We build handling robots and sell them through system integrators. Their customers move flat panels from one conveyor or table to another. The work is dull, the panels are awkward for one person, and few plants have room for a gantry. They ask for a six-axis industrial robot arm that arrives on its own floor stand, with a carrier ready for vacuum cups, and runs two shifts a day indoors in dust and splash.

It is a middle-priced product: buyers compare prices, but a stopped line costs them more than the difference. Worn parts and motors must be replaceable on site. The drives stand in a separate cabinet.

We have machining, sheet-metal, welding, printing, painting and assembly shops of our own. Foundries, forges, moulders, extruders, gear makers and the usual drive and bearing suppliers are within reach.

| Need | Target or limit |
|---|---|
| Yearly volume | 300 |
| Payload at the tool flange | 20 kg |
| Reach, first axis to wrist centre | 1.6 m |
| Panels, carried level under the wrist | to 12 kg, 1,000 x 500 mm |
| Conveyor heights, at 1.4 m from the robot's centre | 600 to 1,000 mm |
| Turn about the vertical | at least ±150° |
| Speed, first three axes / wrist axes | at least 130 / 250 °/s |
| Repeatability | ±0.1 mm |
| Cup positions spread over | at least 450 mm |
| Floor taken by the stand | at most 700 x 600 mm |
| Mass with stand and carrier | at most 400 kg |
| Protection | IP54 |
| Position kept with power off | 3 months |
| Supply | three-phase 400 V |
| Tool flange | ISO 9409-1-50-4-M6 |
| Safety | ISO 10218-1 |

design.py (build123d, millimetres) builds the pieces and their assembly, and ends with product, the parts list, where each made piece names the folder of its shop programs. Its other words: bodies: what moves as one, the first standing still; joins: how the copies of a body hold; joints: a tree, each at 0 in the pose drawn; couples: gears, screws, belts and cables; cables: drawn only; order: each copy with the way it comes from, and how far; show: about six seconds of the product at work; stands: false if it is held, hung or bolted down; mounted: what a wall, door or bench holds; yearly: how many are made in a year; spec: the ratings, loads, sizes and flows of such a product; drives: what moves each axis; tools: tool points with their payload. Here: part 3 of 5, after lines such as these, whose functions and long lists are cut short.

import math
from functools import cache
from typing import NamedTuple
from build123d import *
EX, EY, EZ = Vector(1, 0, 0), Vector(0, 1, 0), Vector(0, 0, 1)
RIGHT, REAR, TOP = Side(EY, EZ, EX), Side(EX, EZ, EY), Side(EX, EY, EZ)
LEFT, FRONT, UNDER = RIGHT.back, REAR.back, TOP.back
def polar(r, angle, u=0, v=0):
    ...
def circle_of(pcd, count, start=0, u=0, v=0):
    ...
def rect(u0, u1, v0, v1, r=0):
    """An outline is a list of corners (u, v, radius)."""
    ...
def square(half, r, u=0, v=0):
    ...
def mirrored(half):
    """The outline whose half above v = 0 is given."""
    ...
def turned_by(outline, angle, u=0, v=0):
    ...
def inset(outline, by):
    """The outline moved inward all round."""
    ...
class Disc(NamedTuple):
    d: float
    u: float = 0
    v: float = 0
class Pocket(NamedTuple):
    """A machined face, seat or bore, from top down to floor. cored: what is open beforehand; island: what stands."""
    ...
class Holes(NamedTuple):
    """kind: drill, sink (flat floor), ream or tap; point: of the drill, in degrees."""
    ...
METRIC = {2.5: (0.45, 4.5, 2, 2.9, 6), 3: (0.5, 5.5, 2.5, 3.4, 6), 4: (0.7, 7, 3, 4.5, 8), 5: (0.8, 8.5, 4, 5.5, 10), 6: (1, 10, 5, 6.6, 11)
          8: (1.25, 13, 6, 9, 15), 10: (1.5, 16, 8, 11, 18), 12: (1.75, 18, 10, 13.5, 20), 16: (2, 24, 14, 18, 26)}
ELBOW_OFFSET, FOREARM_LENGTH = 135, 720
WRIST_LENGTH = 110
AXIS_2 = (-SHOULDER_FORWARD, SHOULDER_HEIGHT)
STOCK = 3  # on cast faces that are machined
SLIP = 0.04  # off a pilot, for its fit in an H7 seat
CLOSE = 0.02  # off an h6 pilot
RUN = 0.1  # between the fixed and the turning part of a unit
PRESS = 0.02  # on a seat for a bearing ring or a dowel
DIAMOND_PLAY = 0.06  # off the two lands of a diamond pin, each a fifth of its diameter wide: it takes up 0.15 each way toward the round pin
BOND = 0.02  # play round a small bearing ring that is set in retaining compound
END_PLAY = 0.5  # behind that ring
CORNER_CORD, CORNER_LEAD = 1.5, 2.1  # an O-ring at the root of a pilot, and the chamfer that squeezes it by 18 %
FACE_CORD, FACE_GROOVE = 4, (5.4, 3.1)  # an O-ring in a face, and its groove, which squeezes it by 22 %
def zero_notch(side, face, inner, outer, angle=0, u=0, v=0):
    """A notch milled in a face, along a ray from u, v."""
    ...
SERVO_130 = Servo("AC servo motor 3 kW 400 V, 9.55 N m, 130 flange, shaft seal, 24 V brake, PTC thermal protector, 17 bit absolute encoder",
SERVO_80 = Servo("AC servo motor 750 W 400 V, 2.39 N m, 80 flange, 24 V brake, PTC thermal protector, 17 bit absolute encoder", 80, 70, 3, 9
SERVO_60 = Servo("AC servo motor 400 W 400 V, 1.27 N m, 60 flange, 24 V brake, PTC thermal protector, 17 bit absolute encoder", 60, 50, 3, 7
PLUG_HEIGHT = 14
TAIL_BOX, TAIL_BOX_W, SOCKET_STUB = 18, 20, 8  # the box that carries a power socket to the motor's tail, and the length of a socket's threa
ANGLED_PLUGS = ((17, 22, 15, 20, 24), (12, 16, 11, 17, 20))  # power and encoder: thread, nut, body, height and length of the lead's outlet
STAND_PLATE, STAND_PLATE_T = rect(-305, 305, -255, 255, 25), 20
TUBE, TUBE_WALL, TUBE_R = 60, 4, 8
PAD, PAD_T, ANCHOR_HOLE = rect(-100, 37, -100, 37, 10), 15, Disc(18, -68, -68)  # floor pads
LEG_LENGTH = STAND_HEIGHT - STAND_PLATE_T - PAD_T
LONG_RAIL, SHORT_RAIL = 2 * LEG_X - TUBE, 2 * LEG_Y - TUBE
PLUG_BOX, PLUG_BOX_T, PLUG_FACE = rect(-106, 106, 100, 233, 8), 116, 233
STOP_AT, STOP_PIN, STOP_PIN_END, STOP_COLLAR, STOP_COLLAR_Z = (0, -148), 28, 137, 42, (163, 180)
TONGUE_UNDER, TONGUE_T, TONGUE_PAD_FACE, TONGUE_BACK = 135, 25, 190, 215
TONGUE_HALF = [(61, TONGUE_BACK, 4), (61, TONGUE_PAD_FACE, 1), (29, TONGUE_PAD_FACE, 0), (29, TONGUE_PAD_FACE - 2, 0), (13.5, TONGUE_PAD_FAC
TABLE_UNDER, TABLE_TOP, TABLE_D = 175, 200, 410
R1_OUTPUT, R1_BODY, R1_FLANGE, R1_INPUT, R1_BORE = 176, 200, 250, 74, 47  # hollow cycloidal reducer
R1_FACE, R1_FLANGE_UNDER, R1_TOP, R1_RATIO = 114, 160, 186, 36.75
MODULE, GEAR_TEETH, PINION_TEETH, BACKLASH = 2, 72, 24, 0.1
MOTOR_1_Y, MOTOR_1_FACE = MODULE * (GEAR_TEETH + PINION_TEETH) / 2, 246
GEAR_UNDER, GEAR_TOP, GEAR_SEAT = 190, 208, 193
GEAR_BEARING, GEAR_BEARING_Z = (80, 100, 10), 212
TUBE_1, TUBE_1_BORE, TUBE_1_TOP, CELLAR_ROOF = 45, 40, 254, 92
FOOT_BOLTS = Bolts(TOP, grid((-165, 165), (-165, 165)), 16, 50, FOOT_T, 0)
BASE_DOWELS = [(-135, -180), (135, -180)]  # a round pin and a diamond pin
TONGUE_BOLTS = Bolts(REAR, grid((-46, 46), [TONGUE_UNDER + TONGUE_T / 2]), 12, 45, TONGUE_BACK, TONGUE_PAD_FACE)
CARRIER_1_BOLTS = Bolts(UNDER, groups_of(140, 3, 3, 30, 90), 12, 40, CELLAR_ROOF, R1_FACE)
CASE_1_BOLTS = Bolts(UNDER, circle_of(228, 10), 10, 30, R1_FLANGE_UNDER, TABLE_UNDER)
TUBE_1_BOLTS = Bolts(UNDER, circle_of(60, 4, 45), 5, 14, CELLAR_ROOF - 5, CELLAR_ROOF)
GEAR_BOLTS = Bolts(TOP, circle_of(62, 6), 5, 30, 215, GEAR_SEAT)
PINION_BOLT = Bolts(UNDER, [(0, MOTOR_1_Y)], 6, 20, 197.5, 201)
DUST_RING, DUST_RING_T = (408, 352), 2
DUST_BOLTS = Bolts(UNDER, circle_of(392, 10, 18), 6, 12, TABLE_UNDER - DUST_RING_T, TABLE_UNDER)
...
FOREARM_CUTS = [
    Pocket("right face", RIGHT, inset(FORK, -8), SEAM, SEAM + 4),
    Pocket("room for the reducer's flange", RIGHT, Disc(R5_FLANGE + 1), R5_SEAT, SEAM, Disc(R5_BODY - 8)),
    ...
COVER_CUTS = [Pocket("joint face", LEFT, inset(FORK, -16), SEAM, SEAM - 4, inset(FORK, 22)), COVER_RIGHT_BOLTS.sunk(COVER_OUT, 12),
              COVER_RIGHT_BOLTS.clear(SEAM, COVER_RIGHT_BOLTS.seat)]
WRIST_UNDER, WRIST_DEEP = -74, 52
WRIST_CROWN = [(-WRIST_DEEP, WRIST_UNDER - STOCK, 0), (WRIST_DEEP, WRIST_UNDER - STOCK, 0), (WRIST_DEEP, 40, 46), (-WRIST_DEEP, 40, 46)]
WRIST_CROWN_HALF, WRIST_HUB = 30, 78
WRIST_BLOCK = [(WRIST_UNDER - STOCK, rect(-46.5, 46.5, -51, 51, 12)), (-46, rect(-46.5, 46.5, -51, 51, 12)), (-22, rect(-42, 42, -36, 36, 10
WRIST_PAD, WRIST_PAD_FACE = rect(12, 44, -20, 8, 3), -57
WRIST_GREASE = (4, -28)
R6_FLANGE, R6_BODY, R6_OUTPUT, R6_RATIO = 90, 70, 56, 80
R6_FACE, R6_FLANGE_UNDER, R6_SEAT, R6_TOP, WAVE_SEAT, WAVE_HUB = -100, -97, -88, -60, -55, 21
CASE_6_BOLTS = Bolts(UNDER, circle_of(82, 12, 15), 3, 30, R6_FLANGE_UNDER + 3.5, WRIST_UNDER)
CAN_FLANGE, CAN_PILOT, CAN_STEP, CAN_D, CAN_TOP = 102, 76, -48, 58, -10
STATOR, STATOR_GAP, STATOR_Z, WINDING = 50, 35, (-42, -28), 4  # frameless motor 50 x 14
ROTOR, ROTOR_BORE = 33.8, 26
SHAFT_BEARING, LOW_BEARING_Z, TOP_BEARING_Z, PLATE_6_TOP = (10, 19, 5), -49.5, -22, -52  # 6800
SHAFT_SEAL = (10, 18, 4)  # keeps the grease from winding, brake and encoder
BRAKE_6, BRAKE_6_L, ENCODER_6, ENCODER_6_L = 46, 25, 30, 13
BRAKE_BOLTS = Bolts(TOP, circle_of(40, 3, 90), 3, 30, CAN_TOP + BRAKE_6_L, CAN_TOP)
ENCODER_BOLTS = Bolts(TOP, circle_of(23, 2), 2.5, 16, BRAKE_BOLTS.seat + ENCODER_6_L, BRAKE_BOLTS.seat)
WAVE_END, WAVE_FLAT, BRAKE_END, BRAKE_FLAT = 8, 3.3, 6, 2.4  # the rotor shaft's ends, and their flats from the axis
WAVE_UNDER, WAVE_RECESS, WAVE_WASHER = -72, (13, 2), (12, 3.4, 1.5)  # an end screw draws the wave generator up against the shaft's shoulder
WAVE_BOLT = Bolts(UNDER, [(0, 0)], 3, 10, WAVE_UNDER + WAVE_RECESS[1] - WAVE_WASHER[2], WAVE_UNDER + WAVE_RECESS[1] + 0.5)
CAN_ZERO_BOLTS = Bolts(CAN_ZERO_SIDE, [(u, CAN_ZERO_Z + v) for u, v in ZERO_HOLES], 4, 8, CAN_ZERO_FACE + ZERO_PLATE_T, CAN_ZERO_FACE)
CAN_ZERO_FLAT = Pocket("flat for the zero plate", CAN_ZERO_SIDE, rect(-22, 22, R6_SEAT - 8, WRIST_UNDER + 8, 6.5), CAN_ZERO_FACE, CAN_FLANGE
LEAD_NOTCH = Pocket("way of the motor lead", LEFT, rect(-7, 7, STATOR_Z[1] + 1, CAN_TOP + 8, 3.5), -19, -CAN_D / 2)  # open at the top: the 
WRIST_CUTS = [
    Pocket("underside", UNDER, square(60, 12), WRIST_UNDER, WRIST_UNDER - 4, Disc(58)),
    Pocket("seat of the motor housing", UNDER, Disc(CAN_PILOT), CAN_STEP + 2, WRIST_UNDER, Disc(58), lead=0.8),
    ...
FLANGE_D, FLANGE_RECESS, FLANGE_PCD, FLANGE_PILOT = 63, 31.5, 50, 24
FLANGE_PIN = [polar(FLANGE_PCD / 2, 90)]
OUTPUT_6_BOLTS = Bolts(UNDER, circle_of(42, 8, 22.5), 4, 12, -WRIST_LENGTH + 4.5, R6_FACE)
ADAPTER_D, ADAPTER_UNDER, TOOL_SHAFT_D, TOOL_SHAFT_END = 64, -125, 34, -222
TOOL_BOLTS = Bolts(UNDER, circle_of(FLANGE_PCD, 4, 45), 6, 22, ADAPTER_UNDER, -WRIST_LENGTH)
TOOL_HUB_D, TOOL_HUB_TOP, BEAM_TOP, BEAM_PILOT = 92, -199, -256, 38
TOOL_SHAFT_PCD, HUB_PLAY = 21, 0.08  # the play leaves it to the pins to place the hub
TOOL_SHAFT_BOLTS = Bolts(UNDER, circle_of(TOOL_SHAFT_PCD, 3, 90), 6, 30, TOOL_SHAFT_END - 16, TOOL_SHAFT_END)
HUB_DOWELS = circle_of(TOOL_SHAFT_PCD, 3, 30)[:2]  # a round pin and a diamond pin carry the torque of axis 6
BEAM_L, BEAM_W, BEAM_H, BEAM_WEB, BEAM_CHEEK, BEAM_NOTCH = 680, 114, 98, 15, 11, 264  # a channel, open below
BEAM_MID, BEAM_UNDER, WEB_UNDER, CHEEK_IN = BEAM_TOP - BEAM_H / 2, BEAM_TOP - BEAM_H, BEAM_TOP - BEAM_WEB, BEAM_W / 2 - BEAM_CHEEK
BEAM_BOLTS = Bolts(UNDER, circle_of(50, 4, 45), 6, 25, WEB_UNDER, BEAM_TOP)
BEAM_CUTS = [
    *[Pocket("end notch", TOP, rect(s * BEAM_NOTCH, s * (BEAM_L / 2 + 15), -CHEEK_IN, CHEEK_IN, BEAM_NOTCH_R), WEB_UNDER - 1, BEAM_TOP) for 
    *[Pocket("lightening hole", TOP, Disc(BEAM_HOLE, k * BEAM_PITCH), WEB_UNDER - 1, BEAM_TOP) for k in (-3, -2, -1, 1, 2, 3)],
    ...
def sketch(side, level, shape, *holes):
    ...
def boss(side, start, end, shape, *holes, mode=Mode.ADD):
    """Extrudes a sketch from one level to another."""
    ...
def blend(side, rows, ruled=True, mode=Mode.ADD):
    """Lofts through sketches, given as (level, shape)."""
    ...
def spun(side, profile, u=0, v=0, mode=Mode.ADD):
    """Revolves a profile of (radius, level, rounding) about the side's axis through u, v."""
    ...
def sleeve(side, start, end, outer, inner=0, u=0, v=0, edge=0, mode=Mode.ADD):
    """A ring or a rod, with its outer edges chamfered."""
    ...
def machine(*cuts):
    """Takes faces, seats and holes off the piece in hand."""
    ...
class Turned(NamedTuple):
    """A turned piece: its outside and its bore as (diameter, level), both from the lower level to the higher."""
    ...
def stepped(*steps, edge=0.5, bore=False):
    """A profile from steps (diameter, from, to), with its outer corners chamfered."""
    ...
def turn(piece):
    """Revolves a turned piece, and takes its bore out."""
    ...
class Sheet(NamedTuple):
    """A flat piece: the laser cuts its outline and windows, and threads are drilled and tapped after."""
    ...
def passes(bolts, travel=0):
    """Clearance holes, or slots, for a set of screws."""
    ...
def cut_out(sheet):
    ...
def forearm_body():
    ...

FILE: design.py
@cache
def forearm_room():
    with BuildPart() as room:
        blend(REAR, [(y, rect(ALU_WALL - half, half - ALU_WALL, ALU_WALL - high, high - ALU_WALL, corner - 6)) for y, half, high, corner in FOREARM_ROWS])
        boss(REAR, 430, FOREARM_END + 8, Disc(68))
        boss(RIGHT, -SEAM + 15, SEAM - 15, mirrored([(104, 0, 24), (109, 30, 14), (136, 50, 18), (280, 50, 5)]))
        boss(TOP, 46, 60, rect(-36, 36, 162, 182, 8), mode=Mode.SUBTRACT)
        for point in COVER_RIGHT_BOLTS.points[-2:]:
            for hand in (-1, 1):
                sleeve(RIGHT, hand * (SEAM - 16), hand * SEAM, 13, 0, *point, edge=2, mode=Mode.SUBTRACT)
        boss(TOP, -60, 60, rect(FORE_CLAMP_X, FORE_CLAMP_X + PILLAR_T, FORE_CLAMP_Y - 14, FORE_CLAMP_Y + 14, 3), mode=Mode.SUBTRACT)
        for window in MOTOR_5_WINDOWS:
            boss(RIGHT, 50, SEAM + 8, window)
        boss(LEFT, -50, -SEAM - 8, CABLE_WINDOW)
        boss(RIGHT, FORK_IN - 5, SEAM + 8, Disc(R5_BODY - 2 * STOCK))
        boss(LEFT, 5 - FORK_IN, -SEAM - 8, Disc(77))
    return room.part


def make_forearm():
    with BuildPart() as forearm:
        add(forearm_body())
        add(forearm_room(), mode=Mode.SUBTRACT)
        machine(*FOREARM_CUTS)
    return forearm.part


@cache
def forearm_cover_body():
    with BuildPart() as body:
        blend(RIGHT, [(SEAM - STOCK, FORK), (SEAM + 10, inset(FORK, 0.6)), (COVER_OUT, COVER_FLAT)])
    return body.part


@cache
def forearm_cover_room():
    with BuildPart() as room:
        blend(RIGHT, [(SEAM - STOCK - 1, inset(FORK, COVER_WALL)), (SEAM + 9, inset(FORK, COVER_WALL + 0.8)), (COVER_OUT - COVER_WALL, inset(COVER_FLAT, 1.5))])
        for u, v in COVER_RIGHT_BOLTS.points:
            spun(RIGHT, [(0, SEAM - 8), (8.5, SEAM - 8), (10, COVER_OUT), (0, COVER_OUT)], u, v, Mode.SUBTRACT)
    return room.part


def make_forearm_cover():
    with BuildPart() as cover:
        add(forearm_cover_body())
        add(forearm_cover_room(), mode=Mode.SUBTRACT)
        machine(*COVER_CUTS)
    return cover.part


@cache
def wrist_body():
    with BuildPart() as body:
        crown = [(u, v if v > 0 else v + 1, r) for u, v, r in inset(WRIST_CROWN, 4)]
        blend(RIGHT, [(-WRIST_CROWN_HALF, crown), (4 - WRIST_CROWN_HALF, WRIST_CROWN), (WRIST_CROWN_HALF - 4, WRIST_CROWN), (WRIST_CROWN_HALF, crown)])
        blend(TOP, WRIST_BLOCK)
        boss(RIGHT, -WRIST_HALF - STOCK, WRIST_HALF + STOCK, Disc(WRIST_HUB))
        boss(FRONT, -20, WRIST_PAD_FACE, WRIST_PAD)
        spun(FRONT, [(0, -WRIST_DEEP - 3), (6, -WRIST_DEEP - 3), (8, -WRIST_DEEP + 2), (0, -WRIST_DEEP + 2)], *WRIST_GREASE)
    return body.part


@cache
def wrist_room():
    with BuildPart() as room:
        spun(TOP, [(0, WRIST_UNDER - 8), (31, WRIST_UNDER - 8), (31, 16, 10), (20, 34, 8), (0, 34)])
        boss(LEFT, -WRIST_HALF - 8, -10, Disc(46))
    return room.part


def make_wrist_housing():
    with BuildPart() as wrist:
        add(wrist_body())
        add(wrist_room(), mode=Mode.SUBTRACT)
        machine(*WRIST_CUTS)
    return wrist.part


# ---------------------------------------------------------------- sheet and plate


def guard_outline():
    corners = []
    for angle in EAR_ANGLES:
        corners += turned_by([(104, -35, 4), *EAR[1:3], (104, 35, 4)], angle, *AXIS_2)
        corners += [(*polar(BARREL_D / 2 + (5 if angle in EAR_ANGLES[::2] else 12), EAR_ANGLES.index(angle) * 90 + 90, *AXIS_2), 80)]
    return corners

SHEETS = {
    "stand_plate": Sheet(TOP, -STAND_PLATE_T, STAND_PLATE_T, STAND_PLATE, [], [FOOT_BOLTS.tapped(STAND_PLATE_T), Holes("dowel holes", TOP, BASE_DOWELS, 0, STAND_PLATE_T, 8 - PRESS, "ream", True)]),
    "floor_pad": Sheet(TOP, 0, PAD_T, PAD, [ANCHOR_HOLE, Disc(12)]),
    "stop_tongue": Sheet(TOP, TONGUE_UNDER, TONGUE_T, TONGUE_HALF + [(-u, v, r) for u, v, r in TONGUE_HALF[::-1]], [], [TONGUE_BOLTS.clear()]),
    "connector_plate": Sheet(REAR, PLUG_FACE, PLUG_PLATE_T, PLUG_PLATE,
                             [*passes(PLUG_PLATE_BOLTS), *passes(SHELF_BOLTS), Disc(BOARD_LEAD_HOLE, BOARD_X, SOCKET_Z),
                              *[rect(x - SOCKET_WIDE / 2, x + SOCKET_WIDE / 2, SOCKET_Z - tall / 2, SOCKET_Z + tall / 2, 2) for x, tall in zip(SOCKET_X, SOCKET_TALL)]],
                             [bolts.tapped(PLUG_PLATE_T) for bolts in (SOCKET_BOLTS, BATTERY_BOLTS, BOARD_BOLTS)]),
    "dust_ring": Sheet(TOP, DUST_BOLTS.seat, DUST_RING_T, Disc(DUST_RING[0]), [Disc(DUST_RING[1]), *passes(DUST_BOLTS)]),
    "guard_ring": Sheet(RIGHT, GUARD_BOLTS.seat, GUARD_T, guard_outline(), [Disc(REDUCER_2.body + 3, *AXIS_2), *passes(GUARD_BOLTS)]),
    "conduit_plate": Sheet(CONDUIT_SIDE, 0, CONDUIT_PLATE_T, CONDUIT_PLATE, [Disc(FITTING_HOLE), *passes(CONDUIT_PLATE_BOLTS)], [LOW_FITTING_BOLTS.tapped(CONDUIT_PLATE_T)]),
    "side_cover": Sheet(RIGHT, SIDE_COVER_BOLTS.seat, COVER_T, SIDE_COVER, passes(SIDE_COVER_BOLTS)),
    "rear_cover": Sheet(REAR, REAR_FACE, COVER_T, inset(REAR_PAD, 2), passes(REAR_COVER_BOLTS)),
    "motor_hatch": Sheet(TOP, HOOD_TOP, COVER_T, inset(HATCH_RIM, 3), passes(HATCH_BOLTS)),
    "arm_cover": Sheet(RIGHT, ARM_COVER_BOLTS.seat, COVER_T, ARM_COVER, passes(ARM_COVER_BOLTS)),
    "zero_plate": Sheet(TOP, 0, ZERO_PLATE_T, ZERO_PLATE, [Disc(METRIC[4][3], *p) for p in ZERO_HOLES]),
    "zero_tag": Sheet(TOP, 0, ZERO_TAG_T, ZERO_TAG, [Disc(METRIC[3][3], *p) for p in TAG_HOLES]),
    **{f"load_ring_{axis}": Sheet(RIGHT, bolts.seat, thickness, Disc(outer), [Disc(inner), *passes(bolts)]) for axis, bolts, (outer, inner), thickness in (
        (2, CARRIER_2_BOLTS, LOAD_RING_2, LOAD_RING_T), (3, CARRIER_3_BOLTS, LOAD_RING_3, LOAD_RING_T), (5, OUTPUT_5_BOLTS, LOAD_RING_5, LOAD_RING_5_T))},
    "riser": Sheet(RISER_SIDE, 0, RISER_T, inset(RISER, 2), [rect(-22, 22, -66, 26, 8)], [TOP_PLATE_BOLTS.clear(RISER_T, 0)]),
    "top_plate": Sheet(RISER_SIDE, RISER_T, TOP_PLATE_T, TOP_PLATE, [], [TOP_PLATE_BOLTS.clear(bottom=RISER_T)]),
    "motor_plate_4": Sheet(REAR, PLATE_4_BOLTS.joint, PLATE_4_T, PLATE_4, [Disc(SERVO_80.pilot + 0.3, *MOTOR_4_AT), *passes(PLATE_4_BOLTS, 4)], [MOTOR_4_BOLTS.tapped(PLATE_4_T)]),
    "motor_plate_5": Sheet(RIGHT, SEAM, PLATE_5_T, PLATE_5, [Disc(SERVO_60.pilot + 0.3, BELT_5_SPAN), *passes(PLATE_5_BOLTS, 4)], [MOTOR_5_BOLTS.tapped(PLATE_5_T)]),
}


def make_stand_plate():
    with BuildPart() as plate:
        cut_out(SHEETS["stand_plate"])
    return plate.part


def make_floor_pad():
    with BuildPart() as plate:
        cut_out(SHEETS["floor_pad"])
    return plate.part


def make_stop_tongue():
    with BuildPart() as plate:
        cut_out(SHEETS["stop_tongue"])
    return plate.part


def make_connector_plate():
    with BuildPart() as plate:
        cut_out(SHEETS["connector_plate"])
    return plate.part


def make_dust_ring():
    with BuildPart() as plate:
        cut_out(SHEETS["dust_ring"])
    return plate.part


def make_guard_ring():
    with BuildPart() as plate:
        cut_out(SHEETS["guard_ring"])
    return plate.part


def make_conduit_plate():
    with BuildPart() as plate:
        cut_out(SHEETS["conduit_plate"])
    return plate.part


def make_side_cover():
    with BuildPart() as plate:
        cut_out(SHEETS["side_cover"])
    return plate.part


def make_rear_cover():
    with BuildPart() as plate:
        cut_out(SHEETS["rear_cover"])
    return plate.part


def make_motor_hatch():
    with BuildPart() as plate:
        cut_out(SHEETS["motor_hatch"])
    return plate.part


def make_arm_cover():
    with BuildPart() as plate:
        cut_out(SHEETS["arm_cover"])
    return plate.part


def make_zero_plate():
    with BuildPart() as plate:
        cut_out(SHEETS["zero_plate"])
    return plate.part


def make_zero_tag():
    with BuildPart() as plate:
        cut_out(SHEETS["zero_tag"])
    return plate.part


def make_load_ring_2():
    with BuildPart() as plate:
        cut_out(SHEETS["load_ring_2"])
    return plate.part


def make_load_ring_3():
    with BuildPart() as plate:
        cut_out(SHEETS["load_ring_3"])
    return plate.part


def make_load_ring_5():
    with BuildPart() as plate:
        cut_out(SHEETS["load_ring_5"])
    return plate.part


def make_riser():
    with BuildPart() as plate:
        cut_out(SHEETS["riser"])
    return plate.part


def make_top_plate():
    with BuildPart() as plate:
        cut_out(SHEETS["top_plate"])
    return plate.part


def make_motor_plate_4():
    with BuildPart() as plate:
        cut_out(SHEETS["motor_plate_4"])
    return plate.part


def make_motor_plate_5():
    with BuildPart() as plate:
        cut_out(SHEETS["motor_plate_5"])
    return plate.part


def bracket_fork():
    """The upright of the forked bracket, by x and height."""
    half, gap, root = BRACKET_W / 2, BRACKET_GAP / 2, BRACKET_SEAT + BRACKET_T + BRACKET_R
    return [(half, root, 0), (half, BRACKET_TOP, 5), (gap, BRACKET_TOP, 4), (gap, root + 12, gap - 0.5), (-gap, root + 12, gap - 0.5), (-gap, BRACKET_TOP, 4), (-half, BRACKET_TOP, 5), (-half, root, 0)]


def make_forked_bracket():
    half, bend, root = BRACKET_W / 2, BRACKET_BACK - BRACKET_T - BRACKET_R, BRACKET_SEAT + BRACKET_T + BRACKET_R
    with BuildPart() as bracket:
        boss(TOP, BRACKET_SEAT, BRACKET_SEAT + BRACKET_T, [(-half, BRACKET_FOOT, 4), (half, BRACKET_FOOT, 4), (half, bend, 0), (-half, bend, 0)], *passes(BRACKET_BOLTS))
        revolve(sketch(REAR, bend, rect(-half, half, BRACKET_SEAT, BRACKET_SEAT + BRACKET_T)), Axis((0, bend, root), EX), 90)
        boss(REAR, BRACKET_BACK - BRACKET_T, BRACKET_BACK, bracket_fork())
    return bracket.part


ANGLE_BEND, ANGLE_ROOT, ANGLE_TOP = TOP_CLAMP_BOLTS.joint - ANGLE_T - ANGLE_R, MOTOR_1_FACE + ANGLE_T + ANGLE_R, TOP_CLAMP_Z + CLAMP_L / 2


def make_clamp_bracket():
    half = ANGLE_W / 2
    with BuildPart() as bracket:
        boss(TOP, MOTOR_1_FACE, ANGLE_BOLTS.seat, [(-half, ANGLE_TOE, 4), (half, ANGLE_TOE, 4), (half, ANGLE_BEND, 0), (-half, ANGLE_BEND, 0)], *passes(ANGLE_BOLTS))
        revolve(sketch(REAR, ANGLE_BEND, rect(-half, half, MOTOR_1_FACE, ANGLE_BOLTS.seat)), Axis((0, ANGLE_BEND, ANGLE_ROOT), EX), 90)
        boss(REAR, TOP_CLAMP_BOLTS.joint - ANGLE_T, TOP_CLAMP_BOLTS.joint, [(-half, ANGLE_ROOT, 0), (half, ANGLE_ROOT, 0), (half, ANGLE_TOP, 4), (-half, ANGLE_TOP, 4)])
        machine(TOP_CLAMP_BOLTS.tapped(ANGLE_T))
    return bracket.part


SHELF_UNDER, SHELF_TOE, SHELF_BEND, SHELF_ROOT = SHELF_TOP - ANGLE_T, LOW_CLAMP_Y - CLAMP_L / 2, PLUG_FACE - ANGLE_T - ANGLE_R, SHELF_TOP + ANGLE_R


def shelf_fork(end, r=0):
    """The shelf as far as this y; the battery board stands between its two prongs."""
    half, gap, crotch = ANGLE_W / 2, SHELF_GAP / 2, SHELF_BEND - 20
    return [(-half, SHELF_TOE, 4), (half, SHELF_TOE, 4), (half, end, r), (gap, end, r), (gap, crotch, 8), (-gap, crotch, 8), (-gap, end, r), (-half, end, r)]


def make_clamp_shelf():
    with BuildPart() as shelf:
        boss(TOP, SHELF_UNDER, SHELF_TOP, shelf_fork(SHELF_BEND))
        for hand in (-1, 1):
            left, right = sorted((hand * SHELF_GAP / 2, hand * ANGLE_W / 2))
            revolve(sketch(REAR, SHELF_BEND, rect(left, right, SHELF_UNDER, SHELF_TOP)), Axis((0, SHELF_BEND, SHELF_ROOT), EX), 90)
            boss(REAR, PLUG_FACE - ANGLE_T, PLUG_FACE, [(left, SHELF_ROOT, 0), (right, SHELF_ROOT, 0), (right, SHELF_PRONGS, 4), (left, SHELF_PRONGS, 4)])
        machine(LOW_CLAMP_BOLTS.tapped(ANGLE_T), SHELF_BOLTS.tapped(ANGLE_T))
    return shelf.part


def stand_tube(length):
    with BuildPart() as tube:
        boss(TOP, 0, length, square(TUBE / 2, TUBE_R), square(TUBE / 2 - TUBE_WALL, TUBE_R - TUBE_WALL))
    return tube.part


def make_stand_leg():
    return stand_tube(LEG_LENGTH)


def make_long_rail():
    return stand_tube(LONG_RAIL)


def make_short_rail():
    return stand_tube(SHORT_RAIL)


# ---------------------------------------------------------------- milled from bar

INDEX_CUTS = [INDEX_BOLTS.clear(), Pocket("step at the nose", REAR, rect(-92, -65, 100, 152, 7), ELBOW_FRONT - 4, ELBOW_FRONT),
              zero_notch(FRONT, INDEX_BOLTS.seat, 74, 88, 180, *AXIS_4)]


def make_index_block():
    with BuildPart() as block:
        boss(FRONT, ELBOW_FRONT, INDEX_BOLTS.seat, [(u, v, 0) for u, v, _ in INDEX_BLOCK])
        machine(*INDEX_CUTS)
    return block.part


def make_beam():
    with BuildPart() as beam:
        with Locations((0, 0, BEAM_MID)):
            Box(BEAM_L, BEAM_W, BEAM_H)
        machine(*BEAM_CUTS)
    return beam.part


# ---------------------------------------------------------------- printed pieces


def make_cable_drum():
    bore, core, flange = TRUNNION_BORE / 2, LOOP_R - PIGTAIL / 2, DRUM_FLANGE / 2
    with BuildPart() as drum:
        spun(LEFT, [(bore, -SEAM), (flange, -SEAM), (flange, LOOP_IN), (core, LOOP_IN), (core, LOOP_OUT), (flange, LOOP_OUT), (flange, GUIDE_OUT), (bore, GUIDE_OUT)])
        boss(LEFT, LOOP_IN, GUIDE_OUT, turned_by(rect(0, flange + 5, 0, CURL_R + 4), CURL_AT), mode=Mode.SUBTRACT)
        sleeve(LEFT, -SEAM, GUIDE_OUT, 2 * CURL_R - PIGTAIL - 0.4, 0, *polar(LOOP_R - CURL_R, CURL_AT))
        machine(DRUM_BOLTS.sunk(GUIDE_OUT, 6.5), DRUM_BOLTS.clear())
    return drum.part


def make_loop_guide():
    inside, lip = LOOP_R + PIGTAIL / 2 + 0.5, 4
    outside, (front, rear) = inside + GUIDE_WALL, GUIDE
    with BuildPart() as guide:
        boss(LEFT, -SEAM, GUIDE_OUT, rect(front, rear, -outside, outside))
        boss(LEFT, LOOP_IN, LOOP_OUT, rect(front, rear, -inside, inside), mode=Mode.SUBTRACT)
        boss(LEFT, LOOP_OUT, GUIDE_OUT, rect(front, rear, lip - inside, inside - lip), mode=Mode.SUBTRACT)
        boss(LEFT, -SEAM, LOOP_IN, GUIDE_OPENING, mode=Mode.SUBTRACT)
        for y, z in COVER_LEFT_BOLTS.points[2:6]:  # room for the cover's bosses
            boss(LEFT, LOOP_IN, GUIDE_OUT, rect(y - 8, y + 8, z - 17, z + 17), mode=Mode.SUBTRACT)
        for y, z in GUIDE_BOLTS.points:
            boss(LEFT, -SEAM, GUIDE_BOLTS.seat, rect(y - 6, y + 6, *sorted((math.copysign(inside, z), z + math.copysign(4.5, z))), 2), Disc(METRIC[3][3], y, z))
        boss(LEFT, -SEAM, GUIDE_OUT, inset(LOOP_GRIP, -GUIDE_WALL))
        boss(LEFT, -SEAM, GUIDE_OUT, LOOP_GRIP, mode=Mode.SUBTRACT)
        boss(LEFT, LOOP_IN, GUIDE_OUT, rect(front, COVER_LEFT_BOLTS.points[2][0], -inside, PIGTAIL + 1 - inside), mode=Mode.SUBTRACT)
    return guide.part




def tip_circle(teeth):
    return MODULE * (teeth + 2)


def pulley_circle(teeth):
    return teeth * BELT_PITCH / math.pi - 2 * BELT_LAND


PINION_FLOOR, PINION_TOP = PINION_BOLT.joint - 0.5, MOTOR_1_FACE - SERVO_130.pilot_height  # the hub is 0.5 longer than its seat: the end screw clamps it on the shaft's shoulder
GEAR_HUB_TOP = GEAR_BEARING_Z + GEAR_BEARING[2]
PULLEY_4_TEETH_FROM, PULLEY_4_END = BELT_4_Y - PULLEY_FACE / 2, PULLEY_4_BOLTS.seat
SHAFT_6_ENDS, LOW_BEARING_TOP = (WAVE_BOLT.joint, ENCODER_BOLTS.seat - 2), LOW_BEARING_Z + SHAFT_BEARING[2]
SHAFT_SEAT, RING_SEAT = SHAFT_BEARING[0] - BOND, SHAFT_BEARING[1] + BOND
TOP_BEARING_FLOOR, PLATE_6_UNDER, SHAFT_SEAL_Z = TOP_BEARING_Z + SHAFT_BEARING[2] + END_PLAY, R6_TOP + END_PLAY, WAVE_SEAT + END_PLAY
TURNED = {
    "cable_tube_1": Turned(TOP, stepped((72, TUBE_1_BOLTS.seat, CELLAR_ROOF), (TUBE_1 - SLIP, CELLAR_ROOF, TUBE_1_TOP), edge=1),
                           [(TUBE_1_BORE + 8, TUBE_1_BOLTS.seat), (TUBE_1_BORE, TUBE_1_BOLTS.seat + 4), (TUBE_1_BORE, TUBE_1_TOP - 4), (TUBE_1_BORE + 2, TUBE_1_TOP)]),
    "stop_pin": Turned(TOP, stepped((STOP_PIN, STOP_PIN_END, STOP_COLLAR_Z[0]), (STOP_COLLAR - SLIP, *STOP_COLLAR_Z)), stepped((METRIC[16][3], STOP_PIN_END, STOP_COLLAR_Z[1]), edge=0.3, bore=True), STOP_AT),
    "centre_gear": Turned(TOP, stepped((tip_circle(GEAR_TEETH), GEAR_UNDER, GEAR_TOP), (86, GEAR_TOP, GEAR_BEARING_Z), (GEAR_BEARING[0] + PRESS, GEAR_BEARING_Z, GEAR_HUB_TOP)),
                          stepped((R1_INPUT, GEAR_UNDER, GEAR_SEAT), (R1_BORE, GEAR_SEAT, GEAR_HUB_TOP), bore=True)),
    "pinion": Turned(TOP, stepped((tip_circle(PINION_TEETH), GEAR_UNDER - 1, GEAR_TOP + 1), (38, GEAR_TOP + 1, PINION_TOP - 1.5), (SERVO_130.shaft + 5.5, PINION_TOP - 1.5, PINION_TOP)),
                     stepped((30, GEAR_UNDER - 1, PINION_FLOOR), (SERVO_130.shaft, PINION_FLOOR, PINION_TOP), bore=True)),
    "transition_flange": Turned(REAR, stepped((FLANGE_4_PILOT - 2.5 * SLIP, FLANGE_4_FACE - 3, FLANGE_4_FACE), (FLANGE_4_D, FLANGE_4_FACE, R4_FACE + 3)),
                                stepped((TUBE_4, FLANGE_4_FACE - 3, R4_FACE), (R4_OUTPUT, R4_FACE, R4_FACE + 3), bore=True), AXIS_4),
    "cable_tube_4": Turned(REAR, stepped((56, TUBE_4_BOLTS.seat, TUBE_4_BOLTS.joint), (TUBE_4 - 0.1, TUBE_4_BOLTS.joint, TUBE_4_END)),
                           stepped((TUBE_4_BORE, TUBE_4_BOLTS.seat, TUBE_4_END), bore=True), AXIS_4),
    "pulley_4": Turned(REAR, stepped((57.5, R4_END - 3, PULLEY_4_TEETH_FROM), (pulley_circle(BIG_TEETH), PULLEY_4_TEETH_FROM, PULLEY_4_END), edge=0.3),
                       stepped((R4_INPUT, R4_END - 3, R4_END), (R4_BORE, R4_END, PULLEY_4_END), edge=0.3, bore=True), AXIS_4),
    "trunnion": Turned(RIGHT, stepped((87, -SEAM, WRIST_BEARING_X - WRIST_BEARING[2]), (WRIST_BEARING[0] + PRESS, WRIST_BEARING_X - WRIST_BEARING[2], WRIST_BEARING_X + 1),
                                      (WRIST_HUB, WRIST_BEARING_X + 1, -WRIST_HALF), (TRUNNION_PILOT - TRUNNION_PLAY, -WRIST_HALF, 4 - WRIST_HALF)),
                       stepped((TRUNNION_BORE, -SEAM, 4 - WRIST_HALF), edge=1.5, bore=True)),
    "motor_housing": Turned(TOP, stepped((CAN_FLANGE, R6_SEAT, WRIST_UNDER), (CAN_PILOT - RUN, WRIST_UNDER, CAN_STEP), (CAN_D, CAN_STEP, CAN_TOP)),
                            [(R6_BODY + 2 * CORNER_LEAD, R6_SEAT), (R6_BODY, R6_SEAT + CORNER_LEAD),
                             *stepped((R6_BODY, R6_SEAT, PLATE_6_TOP), (STATOR + 0.04, PLATE_6_TOP, STATOR_Z[1]), (47.5, STATOR_Z[1], TOP_BEARING_Z),
                                      (RING_SEAT, TOP_BEARING_Z, TOP_BEARING_FLOOR), (17, TOP_BEARING_FLOOR, CAN_TOP), edge=0.3, bore=True)[2:]]),
    "bearing_plate": Turned(TOP, stepped((R6_BODY - SLIP, PLATE_6_UNDER, PLATE_6_TOP), (30, PLATE_6_TOP, LOW_BEARING_TOP)),
                            stepped((WAVE_HUB + 3, PLATE_6_UNDER, SHAFT_SEAL_Z), (SHAFT_SEAL[1], SHAFT_SEAL_Z, SHAFT_SEAL_Z + SHAFT_SEAL[2]),
                                    (16.5, SHAFT_SEAL_Z + SHAFT_SEAL[2], LOW_BEARING_Z), (RING_SEAT, LOW_BEARING_Z, LOW_BEARING_TOP), edge=0.3, bore=True)),
    "rotor_shaft": Turned(TOP, stepped((WAVE_END - PRESS, SHAFT_6_ENDS[0], WAVE_SEAT), (SHAFT_SEAT, WAVE_SEAT, LOW_BEARING_TOP), (12, LOW_BEARING_TOP, STATOR_Z[0] - 1),
                                       (ROTOR_BORE - SLIP, STATOR_Z[0] - 1, STATOR_Z[1] + 1), (12, STATOR_Z[1] + 1, TOP_BEARING_Z),
                                       (SHAFT_SEAT, TOP_BEARING_Z, TOP_BEARING_Z + SHAFT_BEARING[2]), (BRAKE_END - PRESS, TOP_BEARING_Z + SHAFT_BEARING[2], SHAFT_6_ENDS[1]), edge=0.3)),
    "tool_flange": Turned(TOP, stepped((FLANGE_D, -WRIST_LENGTH, R6_FACE)), stepped((FLANGE_RECESS, -WRIST_LENGTH, 6 - WRIST_LENGTH), (FLANGE_PILOT, 6 - WRIST_LENGTH, R6_FACE), edge=0.3, bore=True)),
    "tool_shaft": Turned(TOP, stepped((TOOL_SHAFT_D - HUB_PLAY, TOOL_SHAFT_END, ADAPTER_UNDER), (ADAPTER_D, ADAPTER_UNDER, -WRIST_LENGTH), (FLANGE_RECESS - SLIP, -WRIST_LENGTH, 5 - WRIST_LENGTH), edge=0.8)),
    "tool_hub": Turned(TOP, stepped((BEAM_PILOT - SLIP, BEAM_TOP - 4, BEAM_TOP), (TOOL_HUB_D, BEAM_TOP, TOOL_HUB_TOP), edge=1),
                       [(TOOL_SHAFT_D, TOOL_SHAFT_END), (TOOL_SHAFT_D, TOOL_HUB_TOP - 0.5), (TOOL_SHAFT_D + 1, TOOL_HUB_TOP)]),
}
FLANGE_4_BOLTS = FOREARM_BOLTS._replace(points=[(u, v + ELBOW_OFFSET) for u, v in FOREARM_BOLTS.points], seat=FOREARM_SEAT - FOREARM_LENGTH, joint=FLANGE_4_FACE)

TURNED_CUTS = {
    "cable_tube_1": [TUBE_1_BOLTS.clear()],
    "centre_gear": [GEAR_BOLTS.sunk(GEAR_HUB_TOP), GEAR_BOLTS.clear()],
    "transition_flange": [OUTPUT_4_BOLTS.sunk(FLANGE_4_FACE - 3), OUTPUT_4_BOLTS.clear(), TUBE_4_BOLTS.tapped(), FLANGE_4_BOLTS.tapped(R4_FACE + 3 - FLANGE_4_FACE),
                          Holes("dowel hole", FRONT, [(u, v + ELBOW_OFFSET) for u, v in FOREARM_DOWEL.points], FLANGE_4_FACE, 9, FOREARM_DOWEL.d - PRESS, "ream")],
    "cable_tube_4": [TUBE_4_BOLTS.clear()],
    "pulley_4": [PULLEY_4_BOLTS.clear()],
    "trunnion": [TRUNNION_BOLTS.sunk(-SEAM), TRUNNION_BOLTS.clear(), DRUM_BOLTS.tapped()],
    "motor_housing": [CASE_6_BOLTS.clear(WRIST_UNDER, R6_SEAT), BRAKE_BOLTS.tapped(), LEAD_NOTCH, CAN_ZERO_FLAT, CAN_ZERO_BOLTS.tapped()],
    "rotor_shaft": [Pocket("flat for the wave generator", RIGHT, rect(-12, 12, SHAFT_6_ENDS[0] - 5, WAVE_SEAT, 4), WAVE_FLAT, 5),
                    Pocket("flat for the brake hub", RIGHT, rect(-12, 12, CAN_TOP, SHAFT_6_ENDS[1] + 5, 4), BRAKE_FLAT, 4), WAVE_BOLT.tapped()],
    "tool_flange": [OUTPUT_6_BOLTS.sunk(-WRIST_LENGTH), OUTPUT_6_BOLTS.clear(), TOOL_BOLTS.tapped(WRIST_LENGTH + R6_FACE),
                    Holes("pin hole", UNDER, FLANGE_PIN, -WRIST_LENGTH, WRIST_LENGTH + R6_FACE, 6, "ream", True), zero_notch(UNDER, -WRIST_LENGTH, 28, 38, -90)],
    "tool_shaft": [TOOL_BOLTS.clear(-WRIST_LENGTH, ADAPTER_UNDER), Holes("pin hole", TOP, FLANGE_PIN, -WRIST_LENGTH, 7, 6 - PRESS, "ream"), TOOL_SHAFT_BOLTS.tapped(),
                   Holes("dowel holes", UNDER, HUB_DOWELS, TOOL_SHAFT_END, 9, 6 - PRESS, "ream")],
    "tool_hub": [TOOL_SHAFT_BOLTS.sunk(BEAM_TOP - 4), TOOL_SHAFT_BOLTS.clear(), BEAM_BOLTS.tapped(),
                 Holes("dowel holes", UNDER, HUB_DOWELS, BEAM_TOP - 4, TOOL_SHAFT_END - BEAM_TOP + 4, 6, "ream", True)],
}


def gear_gaps(teeth, start):
    """The gaps of a 20 degree involute gear; a tooth stands at +x."""
    pitch_r = MODULE * teeth / 2
    base, root, tip = pitch_r * math.cos(math.radians(20)), pitch_r - 1.25 * MODULE, pitch_r + MODULE + 0.3
    involute = lambda r: math.tan(a := math.acos(min(base / r, 1))) - a
    half_gap = lambda r: math.degrees((math.pi * MODULE / 2 + BACKLASH) / (2 * pitch_r) - involute(pitch_r) + involute(r))
    flank = max(base, root + 0.8)
    radii = [flank + (tip - flank) * (k / 7) ** 1.5 for k in range(8)]
    gaps = []
    for k in range(teeth):
        middle = (k + 0.5) * 360 / teeth
        left, right = ([Vector(*polar(r, middle + hand * half_gap(r)), start) for r in radii] for hand in (1, -1))
        floor = [Vector(*polar(r, middle + part * half_gap(flank)), start) for r, part in ((root + 0.3, -0.78), (root, -0.3), (root, 0.3), (root + 0.3, 0.78))]
        gaps.append(Face(Wire([Edge.make_spline(left), Edge.make_line(left[-1], right[-1]), Edge.make_spline(right[::-1]),
                               Edge.make_three_point_arc(right[0], *floor[:2]), Edge.make_line(*floor[1:3]), Edge.make_three_point_arc(*floor[2:], left[0])])))
    return gaps


def keyway(servo):
    width, height, _ = servo.key
    return rect(0, servo.shaft / 2 + height + 0.3, -width / 2, width / 2)


def grooves(side, start, end, teeth, u=0, v=0, phase=0):
    """The round grooves of an HTD pulley."""
    r = pulley_circle(teeth) / 2
    groove = mirrored([(r - GROOVE_DEPTH, GROOVE_W / 2, GROOVE_W / 2 - 0.05), (r + 0.5, GROOVE_W / 2, 0)])
    faces = [sketch(side, start, turned_by(groove, phase + 360 * k / teeth, u, v)) for k in range(teeth)]
    extrude(faces, amount=abs(end - start), dir=side.w * math.copysign(1, end - start), mode=Mode.SUBTRACT)


def belt_line(first, second, span, s, h=0):
    """The point s along a belt, clockwise from the top of the first pulley, and h outside its pitch line."""
    r1, r2 = (teeth * BELT_PITCH / (2 * math.pi) for teeth in (first, second))
    a = math.asin((r1 - r2) / span)
    run, wrap = span * math.cos(a), r2 * (math.pi - 2 * a)
    if s < run:
        return (r1 + h) * math.sin(a) + s * math.cos(a), (r1 + h) * math.cos(a) - s * math.sin(a)
    if s < run + wrap:
        return polar(r2 + h, math.degrees(math.pi / 2 - a - (s - run) / r2), span)
    if s < 2 * run + wrap:
        return span + (r2 + h) * math.sin(a) - (s - run - wrap) * math.cos(a), -(r2 + h) * math.cos(a) - (s - run - wrap) * math.sin(a)
    return polar(r1 + h, math.degrees(a - math.pi / 2 - (s - 2 * run - wrap) / r1))


def belt_teeth(first, second, span):
    return round((2 * span + (first + second) * BELT_PITCH / 2 + ((first - second) * BELT_PITCH / math.pi) ** 2 / (4 * span)) / BELT_PITCH)


def groove_angles(first, second, span):
    """Where a tooth of the belt lies on each of its pulleys."""
    teeth = [belt_line(first, second, span, (k + 0.5) * BELT_PITCH) for k in range(belt_teeth(first, second, span))]
    (u1, v1), (u2, v2) = min(teeth), max(teeth)
    return math.degrees(math.atan2(v1, u1)), math.degrees(math.atan2(v2, u2 - span))


BELT_4, BELT_5 = (BIG_TEETH, SMALL_TEETH, BELT_4_SPAN), (SMALL_TEETH, SMALL_TEETH, BELT_5_SPAN)
PULLEY_4_PHASE = groove_angles(*BELT_4)[0] + BELT_4_SLOPE


def make_centre_gear():
    with BuildPart() as gear:
        turn(TURNED["centre_gear"])
        extrude(gear_gaps(GEAR_TEETH, GEAR_UNDER), amount=GEAR_TOP - GEAR_UNDER, dir=EZ, mode=Mode.SUBTRACT)
        machine(*TURNED_CUTS["centre_gear"])
    return gear.part


def make_pinion():
    with BuildPart() as pinion:
        turn(TURNED["pinion"])
        extrude(gear_gaps(PINION_TEETH, GEAR_UNDER - 1), amount=GEAR_TOP - GEAR_UNDER + 2, dir=EZ, mode=Mode.SUBTRACT)
        boss(TOP, PINION_FLOOR, PINION_TOP, keyway(SERVO_130), mode=Mode.SUBTRACT)
    return pinion.part


def make_pulley_4():
    with BuildPart() as pulley:
        turn(TURNED["pulley_4"])
        grooves(REAR, PULLEY_4_TEETH_FROM, PULLEY_4_END, BIG_TEETH, *AXIS_4, PULLEY_4_PHASE)
        machine(*TURNED_CUTS["pulley_4"])
    return pulley.part


def make_bearing_plate():
    with BuildPart() as plate:
        turn(TURNED["bearing_plate"])
    return plate.part


def make_stop_pin():
    with BuildPart() as pin:
        turn(TURNED["stop_pin"])
    return pin.part


def make_cable_tube_1():
    with BuildPart() as tube:
        turn(TURNED["cable_tube_1"])
        machine(*TURNED_CUTS["cable_tube_1"])
    return tube.part


def make_transition_flange():
    with BuildPart() as flange:
        turn(TURNED["transition_flange"])
        machine(*TURNED_CUTS["transition_flange"])
    return flange.part


def make_cable_tube_4():
    with BuildPart() as tube:
        turn(TURNED["cable_tube_4"])
        machine(*TURNED_CUTS["cable_tube_4"])
    return tube.part


def make_trunnion():
    with BuildPart() as trunnion:
        turn(TURNED["trunnion"])
        machine(*TURNED_CUTS["trunnion"])
    return trunnion.part


def make_motor_housing():
    with BuildPart() as housing:
        turn(TURNED["motor_housing"])
        machine(*TURNED_CUTS["motor_housing"])
    return housing.part


def make_rotor_shaft():
    with BuildPart() as shaft:
        turn(TURNED["rotor_shaft"])
        machine(*TURNED_CUTS["rotor_shaft"])
    return shaft.part


def make_tool_flange():
    with BuildPart() as flange:
        turn(TURNED["tool_flange"])
        machine(*TURNED_CUTS["tool_flange"])
    return flange.part


def make_tool_shaft():
    with BuildPart() as shaft:
        turn(TURNED["tool_shaft"])
        machine(*TURNED_CUTS["tool_shaft"])
    return shaft.part


def make_tool_hub():
    with BuildPart() as hub:
        turn(TURNED["tool_hub"])
        machine(*TURNED_CUTS["tool_hub"])
    return hub.part


BOARD_OUTLINE = rect(-BOARD_SIZE[0] / 2, BOARD_SIZE[0] / 2, -BOARD_SIZE[1] / 2, BOARD_SIZE[1] / 2)
BOARD_SCREW_HOLE = 3.2


def make_battery_board():
    with BuildPart() as board:
        boss(TOP, 0, BOARD_T, BOARD_OUTLINE, Disc(BOARD_LEAD_HOLE), *[Disc(BOARD_SCREW_HOLE, *p) for p in BOARD_HOLES])
    return board.part


# ---------------------------------------------------------------- bought parts


def hexagon(key):
    return [(*polar(key / math.sqrt(3), 60 * k), 0) for k in range(6)]


@cache
def socket_screw(m, length):
    pitch, head, key, *_ = METRIC[m]
    nose = min(0.6, pitch * 0.7)
    with BuildPart() as screw:
        spun(TOP, [(0, -length), (m / 2 - nose, -length), (m / 2, nose - length), (m / 2, 0), (head / 2, 0), (head / 2, 0.9 * m), (head / 2 - 0.09 * m, m), (0, m)])
        boss(TOP, 0.45 * m, m, hexagon(key), mode=Mode.SUBTRACT)
    return screw.part


@cache
def ring(outer, inner, length, edge=0):
    with BuildPart() as part:
        sleeve(TOP, 0, length, outer, inner, edge=edge)
    return part.part


def diamond_pin(d, length, shank):
    """Its round shank is pressed in; its head is relieved to two lands, so that it holds along y and gives along x."""
    with BuildPart() as pin:
        turn(Turned(TOP, stepped((d, 0, shank), (d - DIAMOND_PLAY, shank, length), edge=d / 10)))
        boss(TOP, shank, length, Disc(2 * d), mirrored([(0.35 * d, 0, 0), (0.05 * d, 0.6 * d, 0), (-0.05 * d, 0.6 * d, 0), (-0.35 * d, 0, 0)]), mode=Mode.SUBTRACT)
    return pin.part


def bearing_rings(bore, outside, width):
    """The inner ring with its balls, and the outer ring with its race."""
    land, crest = (bore / 2 + part * (outside - bore) for part in (0.16, 0.3))
    race = [(land, 0), (land, 0.25 * width), (crest, 0.4 * width), (crest, 0.6 * width), (land, 0.75 * width), (land, width)]
    with BuildPart() as inner:
        spun(TOP, [(bore / 2, 0.3), (bore / 2 + 0.3, 0), *race, (bore / 2 + 0.3, width), (bore / 2, width - 0.3)])
    with BuildPart() as outer:
        spun(TOP, [(outside / 2, 0.3), (outside / 2 - 0.3, 0), *[(r + RUN / 2, z) for r, z in race], (outside / 2 - 0.3, width), (outside / 2, width - 0.3)])
    return inner.part, outer.part


def o_ring(pilot):
    with BuildPart() as part:
        Torus(pilot / 2 - 0.9, 1.5)
    return part.part


def corner_ring(pilot):
    """An O-ring in the chamfer round a pilot that rises from z = 0."""
    inscribed = CORNER_LEAD * (1 - math.sqrt(0.5))
    with BuildPart() as part:
        with Locations((0, 0, inscribed)):
            Torus(pilot / 2 + inscribed, CORNER_CORD / 2)
    return part.part


def face_ring(bore):
    """An O-ring in its groove under z = 0."""
    with BuildPart() as part:
        with Locations((0, 0, -FACE_GROOVE[1] / 2)):
            Torus((bore + 1 + FACE_CORD) / 2, FACE_CORD / 2)
    return part.part


def ring_groove(side, level, pilot, u=0, v=0):
    sleeve(side, level - 2.1, level + 2.1, pilot + 2, pilot - 4.8, u, v, mode=Mode.SUBTRACT)


def lip_seal(shaft, outside, width):
    """Its open side lies on z = 0."""
    wall = width / 4
    with BuildPart() as seal:
        spun(TOP, [(outside / 2, 0), (outside / 2, width), (shaft / 2 + 0.3 * wall, width), (shaft / 2 - 0.2, 1.25 * wall), (shaft / 2 + wall / 2, wall / 2), (shaft / 2 + 1.25 * wall, wall / 2),
                   (shaft / 2 + 1.25 * wall, width - wall), (outside / 2 - wall, width - wall), (outside / 2 - wall, 0)])
    return seal.part


def plain_holes(bolts):
    """The threads of a bought part."""
    return bolts.tapped()._replace(kind="sink")


def servo_section(servo):
    half = servo.flange / 2
    cut = (servo.pcd - METRIC[servo.screw][1] - 3) / 2 * math.sqrt(2) - half
    return mirrored([(half, cut, 3), (cut, half, 3), (-cut, half, 3), (-half, cut, 3)])


@cache
def servo_parts(servo):
    """Stator, rotor, brake and encoder. The flange lies on z = 0, the shaft points up, its key and the keyed plugs toward +x."""
    half, room, journal, tail = servo.flange / 2, 0.55 * servo.flange, servo.shaft + 6, round(0.6 * servo.shaft)
    stator_end, brake_end, end = (-sum(servo.lengths[:k]) for k in (1, 2, 3))
    width, height, length = servo.key
    with BuildPart() as stator:
        boss(TOP, -servo.plate, 0, square(half, 0.09 * servo.flange), *[Disc(METRIC[servo.screw][3], *p) for p in circle_of(servo.pcd, 4, 45)])
        sleeve(TOP, -1, servo.pilot_height, servo.pilot - SLIP, edge=0.5)
        boss(TOP, stator_end, -servo.plate, servo_section(servo))
        if not servo.tail_sockets:
            boss(RIGHT, half - 1, half + PLUG_HEIGHT, rect(-13, 13, stator_end + 10, stator_end + 40, 3))
        sleeve(TOP, stator_end, -servo.plate - 8, room, mode=Mode.SUBTRACT)
        sleeve(TOP, stator_end, servo.pilot_height, journal + RUN, mode=Mode.SUBTRACT)
    with BuildPart() as rotor:
        sleeve(TOP, end + 6, 0, tail)
        sleeve(TOP, stator_end + 0.1, -servo.plate - 8.1, room - 1.5)
        sleeve(TOP, stator_end + 1, servo.pilot_height, journal)
        sleeve(TOP, 0, servo.reach, servo.shaft - PRESS, edge=0.5)
        boss(RIGHT, 0, servo.shaft / 2 + height, rect(-width / 2, width / 2, servo.reach - 3 - length, servo.reach - 3, width / 2 - 0.1))
        sleeve(TOP, servo.reach - 19, servo.reach, 6 if servo.shaft > 14 else 5, mode=Mode.SUBTRACT)
    with BuildPart() as brake:
        boss(TOP, brake_end, stator_end, inset(servo_section(servo), 0.6), Disc(tail + RUN))
        if servo.tail_sockets:
            boss(TOP, end, stator_end - 2, rect(half - 1, half + TAIL_BOX, -TAIL_BOX_W / 2, TAIL_BOX_W / 2, 3))
            sleeve(TOP, end - SOCKET_STUB, end, ANGLED_PLUGS[0][0], 0, servo_plugs(servo)[0][0])
    with BuildPart() as encoder:
        sleeve(TOP, end, brake_end, 0.78 * servo.flange, edge=2)
        if servo.tail_sockets:
            sleeve(TOP, end - SOCKET_STUB, end, ANGLED_PLUGS[1][0])
        else:
            boss(RIGHT, 0.3 * servo.flange, 0.39 * servo.flange + PLUG_HEIGHT, Disc(16, 0, (end + brake_end) / 2))
        sleeve(TOP, end + 4, brake_end, tail + 2, mode=Mode.SUBTRACT)
    return stator.part, rotor.part, brake.part, encoder.part


def servo_plugs(servo):
    """Where the power lead and the encoder lead are plugged in."""
    if servo.tail_sockets:
        return (servo.flange / 2 + TAIL_BOX / 2, 0, -sum(servo.lengths)), (0, 0, -sum(servo.lengths))
    return (servo.flange / 2 + PLUG_HEIGHT, 0, 25 - servo.lengths[0]), (0.39 * servo.flange + PLUG_HEIGHT, 0, servo.lengths[2] / 2 - sum(servo.lengths))


def make_angled_plug(which):  # its nut is drawn as one with it
    thread, nut, body, height, outlet = ANGLED_PLUGS[which]
    with BuildPart() as plug:
        sleeve(TOP, 0, SOCKET_STUB + 3, nut, edge=0.5)
        sleeve(TOP, 1, height + body / 2 + 1.5, body + 2, edge=1)
        sleeve(RIGHT, 0, outlet, body, 0, 0, height, edge=1)
        sleeve(TOP, 0, SOCKET_STUB + 1, thread, mode=Mode.SUBTRACT)
    return plug.part


def reducer_1_parts():
    with BuildPart() as case:
        sleeve(TOP, R1_FACE + 5, R1_TOP, R1_BODY - SLIP, edge=1)
        sleeve(TOP, R1_FLANGE_UNDER, TABLE_UNDER, R1_FLANGE, edge=1)
        sleeve(TOP, R1_FACE, R1_TOP, R1_OUTPUT + RUN, mode=Mode.SUBTRACT)
        ring_groove(TOP, TABLE_UNDER + 5.5, R1_BODY)
        machine(CASE_1_BOLTS.clear())
    with BuildPart() as carrier:
        sleeve(TOP, R1_FACE, R1_TOP - 1, R1_OUTPUT - SLIP, R1_INPUT + RUN, edge=0.8)
        machine(plain_holes(CARRIER_1_BOLTS))
    with BuildPart() as shaft:
        sleeve(TOP, R1_FACE + 5, GEAR_SEAT, R1_INPUT - SLIP, R1_BORE, edge=0.5)
        machine(plain_holes(GEAR_BOLTS))
    return case.part, carrier.part, shaft.part


def cycloid_parts(unit, servo, face, case_bolts, carrier_bolts, dowel, sun_bolt):
    output, front, flange_front, flange_back, back = unit.levels
    at = sun_bolt.points[0]
    with BuildPart() as case:
        sleeve(RIGHT, front, back, unit.body - SLIP, 0, *at, edge=1)
        sleeve(RIGHT, flange_front, flange_back, unit.flange, 0, *at, edge=1)
        sleeve(RIGHT, front, back, unit.output + RUN, 0, *at, mode=Mode.SUBTRACT)
        ring_groove(RIGHT, flange_back + 10, unit.body, *at)
        machine(case_bolts.clear())
    with BuildPart() as carrier:
        sleeve(RIGHT, output, back - 9, unit.output - SLIP, unit.sun + RUN, *at, edge=0.8)
        planet = (unit.output - unit.sun) / 2 - 4
        for p in circle_of(unit.sun + planet + 1, 3, 90, *at):  # the spur gears on its three cranks
            sleeve(RIGHT, back - 9, back - 1, planet, 0, *p)
        machine(*[holes._replace(side=LEFT, kind="sink", points=[(u + at[0], v + at[1]) for u, v in holes.points]) for holes in (carrier_bolts.tapped(), dowel)])
    with BuildPart() as shaft:
        sleeve(RIGHT, sun_bolt.seat, face - servo.pilot_height - 1, unit.sun, METRIC[sun_bolt.m][3], *at, edge=0.5)
        sleeve(RIGHT, sun_bolt.joint, face, servo.shaft, 0, *at, mode=Mode.SUBTRACT)
        boss(RIGHT, sun_bolt.joint, face, turned_by(keyway(servo), -90, *at), mode=Mode.SUBTRACT)
    return case.part, carrier.part, shaft.part


def reducer_4_parts():
    with BuildPart() as housing:
        sleeve(REAR, R4_FACE + 4, R4_BACK, R4_BODY - SLIP, 0, *AXIS_4, edge=0.8)
        sleeve(REAR, CASE_4_BOLTS.seat, R4_SEAT, R4_FLANGE, 0, *AXIS_4, edge=0.5)
        sleeve(REAR, R4_FACE, R4_SEAT - 2, R4_OUTPUT + RUN, 0, *AXIS_4, mode=Mode.SUBTRACT)
        sleeve(REAR, R4_FACE, R4_BACK, R4_SHAFT + RUN, 0, *AXIS_4, mode=Mode.SUBTRACT)
        machine(CASE_4_BOLTS.clear())
    with BuildPart() as output:
        sleeve(REAR, R4_FACE, R4_SEAT - 2.1, R4_OUTPUT - SLIP, R4_SHAFT + RUN, *AXIS_4, edge=0.5)
        machine(plain_holes(OUTPUT_4_BOLTS))
    with BuildPart() as shaft:
        sleeve(REAR, R4_FACE + 0.5, R4_END - 1, R4_SHAFT, R4_BORE, *AXIS_4)
        sleeve(REAR, R4_BACK + 0.2, R4_END, R4_INPUT - SLIP, R4_BORE, *AXIS_4, edge=0.3)
        machine(plain_holes(PULLEY_4_BOLTS))
    return housing.part, output.part, shaft.part


def reducer_5_parts(key_angle):
    width, height, _ = SERVO_60.key
    cup_end = R5_COVER - 2
    with BuildPart() as housing:
        sleeve(RIGHT, FORK_IN + 1, R5_SEAT + 1, R5_BODY - CLOSE, edge=0.8)
        sleeve(RIGHT, R5_SEAT, R5_FLANGE_OUT, R5_FLANGE, edge=0.5)
        sleeve(RIGHT, R5_SEAT, R5_COVER, R5_SPLINE, edge=0.5)
        sleeve(RIGHT, R5_SEAT, R5_BACK, 50, edge=0.5)
        sleeve(RIGHT, FORK_IN, cup_end + RUN, R5_OUTPUT + RUN, mode=Mode.SUBTRACT)
        sleeve(RIGHT, FORK_IN, R5_BACK, 18 + RUN, mode=Mode.SUBTRACT)
        machine(CASE_5_BOLTS.clear())
    with BuildPart() as output:
        sleeve(RIGHT, R5_FACE, cup_end, R5_OUTPUT - CLOSE, edge=0.5)
        sleeve(RIGHT, R5_SEAT - 6, R5_BACK, R5_OUTPUT - 3, mode=Mode.SUBTRACT)
        machine(plain_holes(OUTPUT_5_BOLTS), DOWEL_5._replace(side=LEFT, depth=DOWEL_5_L / 2 + 1, kind="sink", through=False))
    with BuildPart() as shaft:
        sleeve(RIGHT, cup_end - 12, cup_end, R5_OUTPUT - 3.2)
        sleeve(RIGHT, cup_end - 12, PULLEY_5_X, 18)
        sleeve(RIGHT, R5_BACK, R5_END, SERVO_60.shaft - PRESS, edge=0.5)
        boss(RIGHT, PULLEY_5_X + 1, R5_END - 1, turned_by(rect(0, SERVO_60.shaft / 2 + height, -width / 2, width / 2), key_angle))
    return housing.part, output.part, shaft.part


def d_bore(start, end, d, flat):
    with BuildSketch(Plane.XY.offset(start)) as hole:
        Circle(d / 2)
        with Locations((flat + PRESS + d / 2, 0)):
            Rectangle(d, d, mode=Mode.SUBTRACT)
    extrude(hole.sketch, amount=end - start, mode=Mode.SUBTRACT)


def reducer_6_parts():
    with BuildPart() as housing:
        sleeve(TOP, R6_SEAT - 1, R6_TOP, R6_BODY - SLIP, edge=0.5)
        sleeve(TOP, R6_FLANGE_UNDER, R6_SEAT, R6_FLANGE, edge=0.5)
        sleeve(TOP, R6_FACE, R6_SEAT - 1, R6_OUTPUT + RUN, mode=Mode.SUBTRACT)
        sleeve(TOP, R6_FACE, R6_TOP, 52 + RUN, mode=Mode.SUBTRACT)
        machine(CASE_6_BOLTS.sunk(R6_FLANGE_UNDER), CASE_6_BOLTS.clear(bottom=R6_SEAT))
    with BuildPart() as output:
        sleeve(TOP, R6_FACE, R6_SEAT - 1.1, R6_OUTPUT, edge=0.5)
        sleeve(TOP, R6_FACE - 3, R6_FACE + 1, FLANGE_PILOT - SLIP, edge=0.3)
        sleeve(TOP, R6_SEAT - 2, R6_TOP - 1, 52)
        sleeve(TOP, R6_SEAT + 2, R6_TOP, 49, mode=Mode.SUBTRACT)
        machine(plain_holes(OUTPUT_6_BOLTS))
    with BuildPart() as wave:
        sleeve(TOP, WAVE_UNDER, R6_TOP - 1, 49 - RUN)
        sleeve(TOP, WAVE_UNDER, WAVE_SEAT, WAVE_HUB)
        sleeve(TOP, WAVE_UNDER, WAVE_UNDER + WAVE_RECESS[1], WAVE_RECESS[0], mode=Mode.SUBTRACT)
        d_bore(WAVE_UNDER, WAVE_SEAT, WAVE_END, WAVE_FLAT)
    return housing.part, output.part, wave.part


def make_stator_6():
    with BuildPart() as stator:
        sleeve(TOP, *STATOR_Z, STATOR, STATOR_GAP)
        sleeve(TOP, STATOR_Z[0] - WINDING, STATOR_Z[1] + WINDING, STATOR - 3.2, STATOR_GAP + 1, edge=1.5)
    return stator.part


def brake_6_parts():
    with BuildPart() as coil:
        sleeve(TOP, CAN_TOP, BRAKE_BOLTS.seat, BRAKE_6, 11, edge=0.5)
        sleeve(TOP, CAN_TOP, CAN_TOP + 4.2, 31, mode=Mode.SUBTRACT)
        machine(BRAKE_BOLTS.clear(), plain_holes(ENCODER_BOLTS))
    with BuildPart() as disc:
        sleeve(TOP, CAN_TOP + 0.1, CAN_TOP + 4.1, 30)
        sleeve(TOP, CAN_TOP + 1, CAN_TOP + 9, 11 - RUN)
        d_bore(CAN_TOP, CAN_TOP + 9, BRAKE_END, BRAKE_FLAT)
    return coil.part, disc.part


def encoder_6_parts():
    with BuildPart() as head:
        sleeve(TOP, BRAKE_BOLTS.seat, ENCODER_BOLTS.seat, ENCODER_6, edge=0.5)
        sleeve(TOP, BRAKE_BOLTS.seat, SHAFT_6_ENDS[1] + 0.5, 16 + RUN, mode=Mode.SUBTRACT)
        machine(ENCODER_BOLTS.clear())
    with BuildPart() as disc:
        sleeve(TOP, BRAKE_BOLTS.seat + 3, SHAFT_6_ENDS[1], 16)
        d_bore(BRAKE_BOLTS.seat, SHAFT_6_ENDS[1], BRAKE_END, BRAKE_FLAT)
    return head.part, disc.part


def set_screw_hole(servo, hub):
    """Its height and the radius of its mouth; without a hub it lies in a groove."""
    return (hub / 2, (servo.shaft + 11) / 2) if hub else (PULLEY_RIM + PULLEY_FACE / 2, pulley_circle(SMALL_TEETH) / 2 - GROOVE_DEPTH)
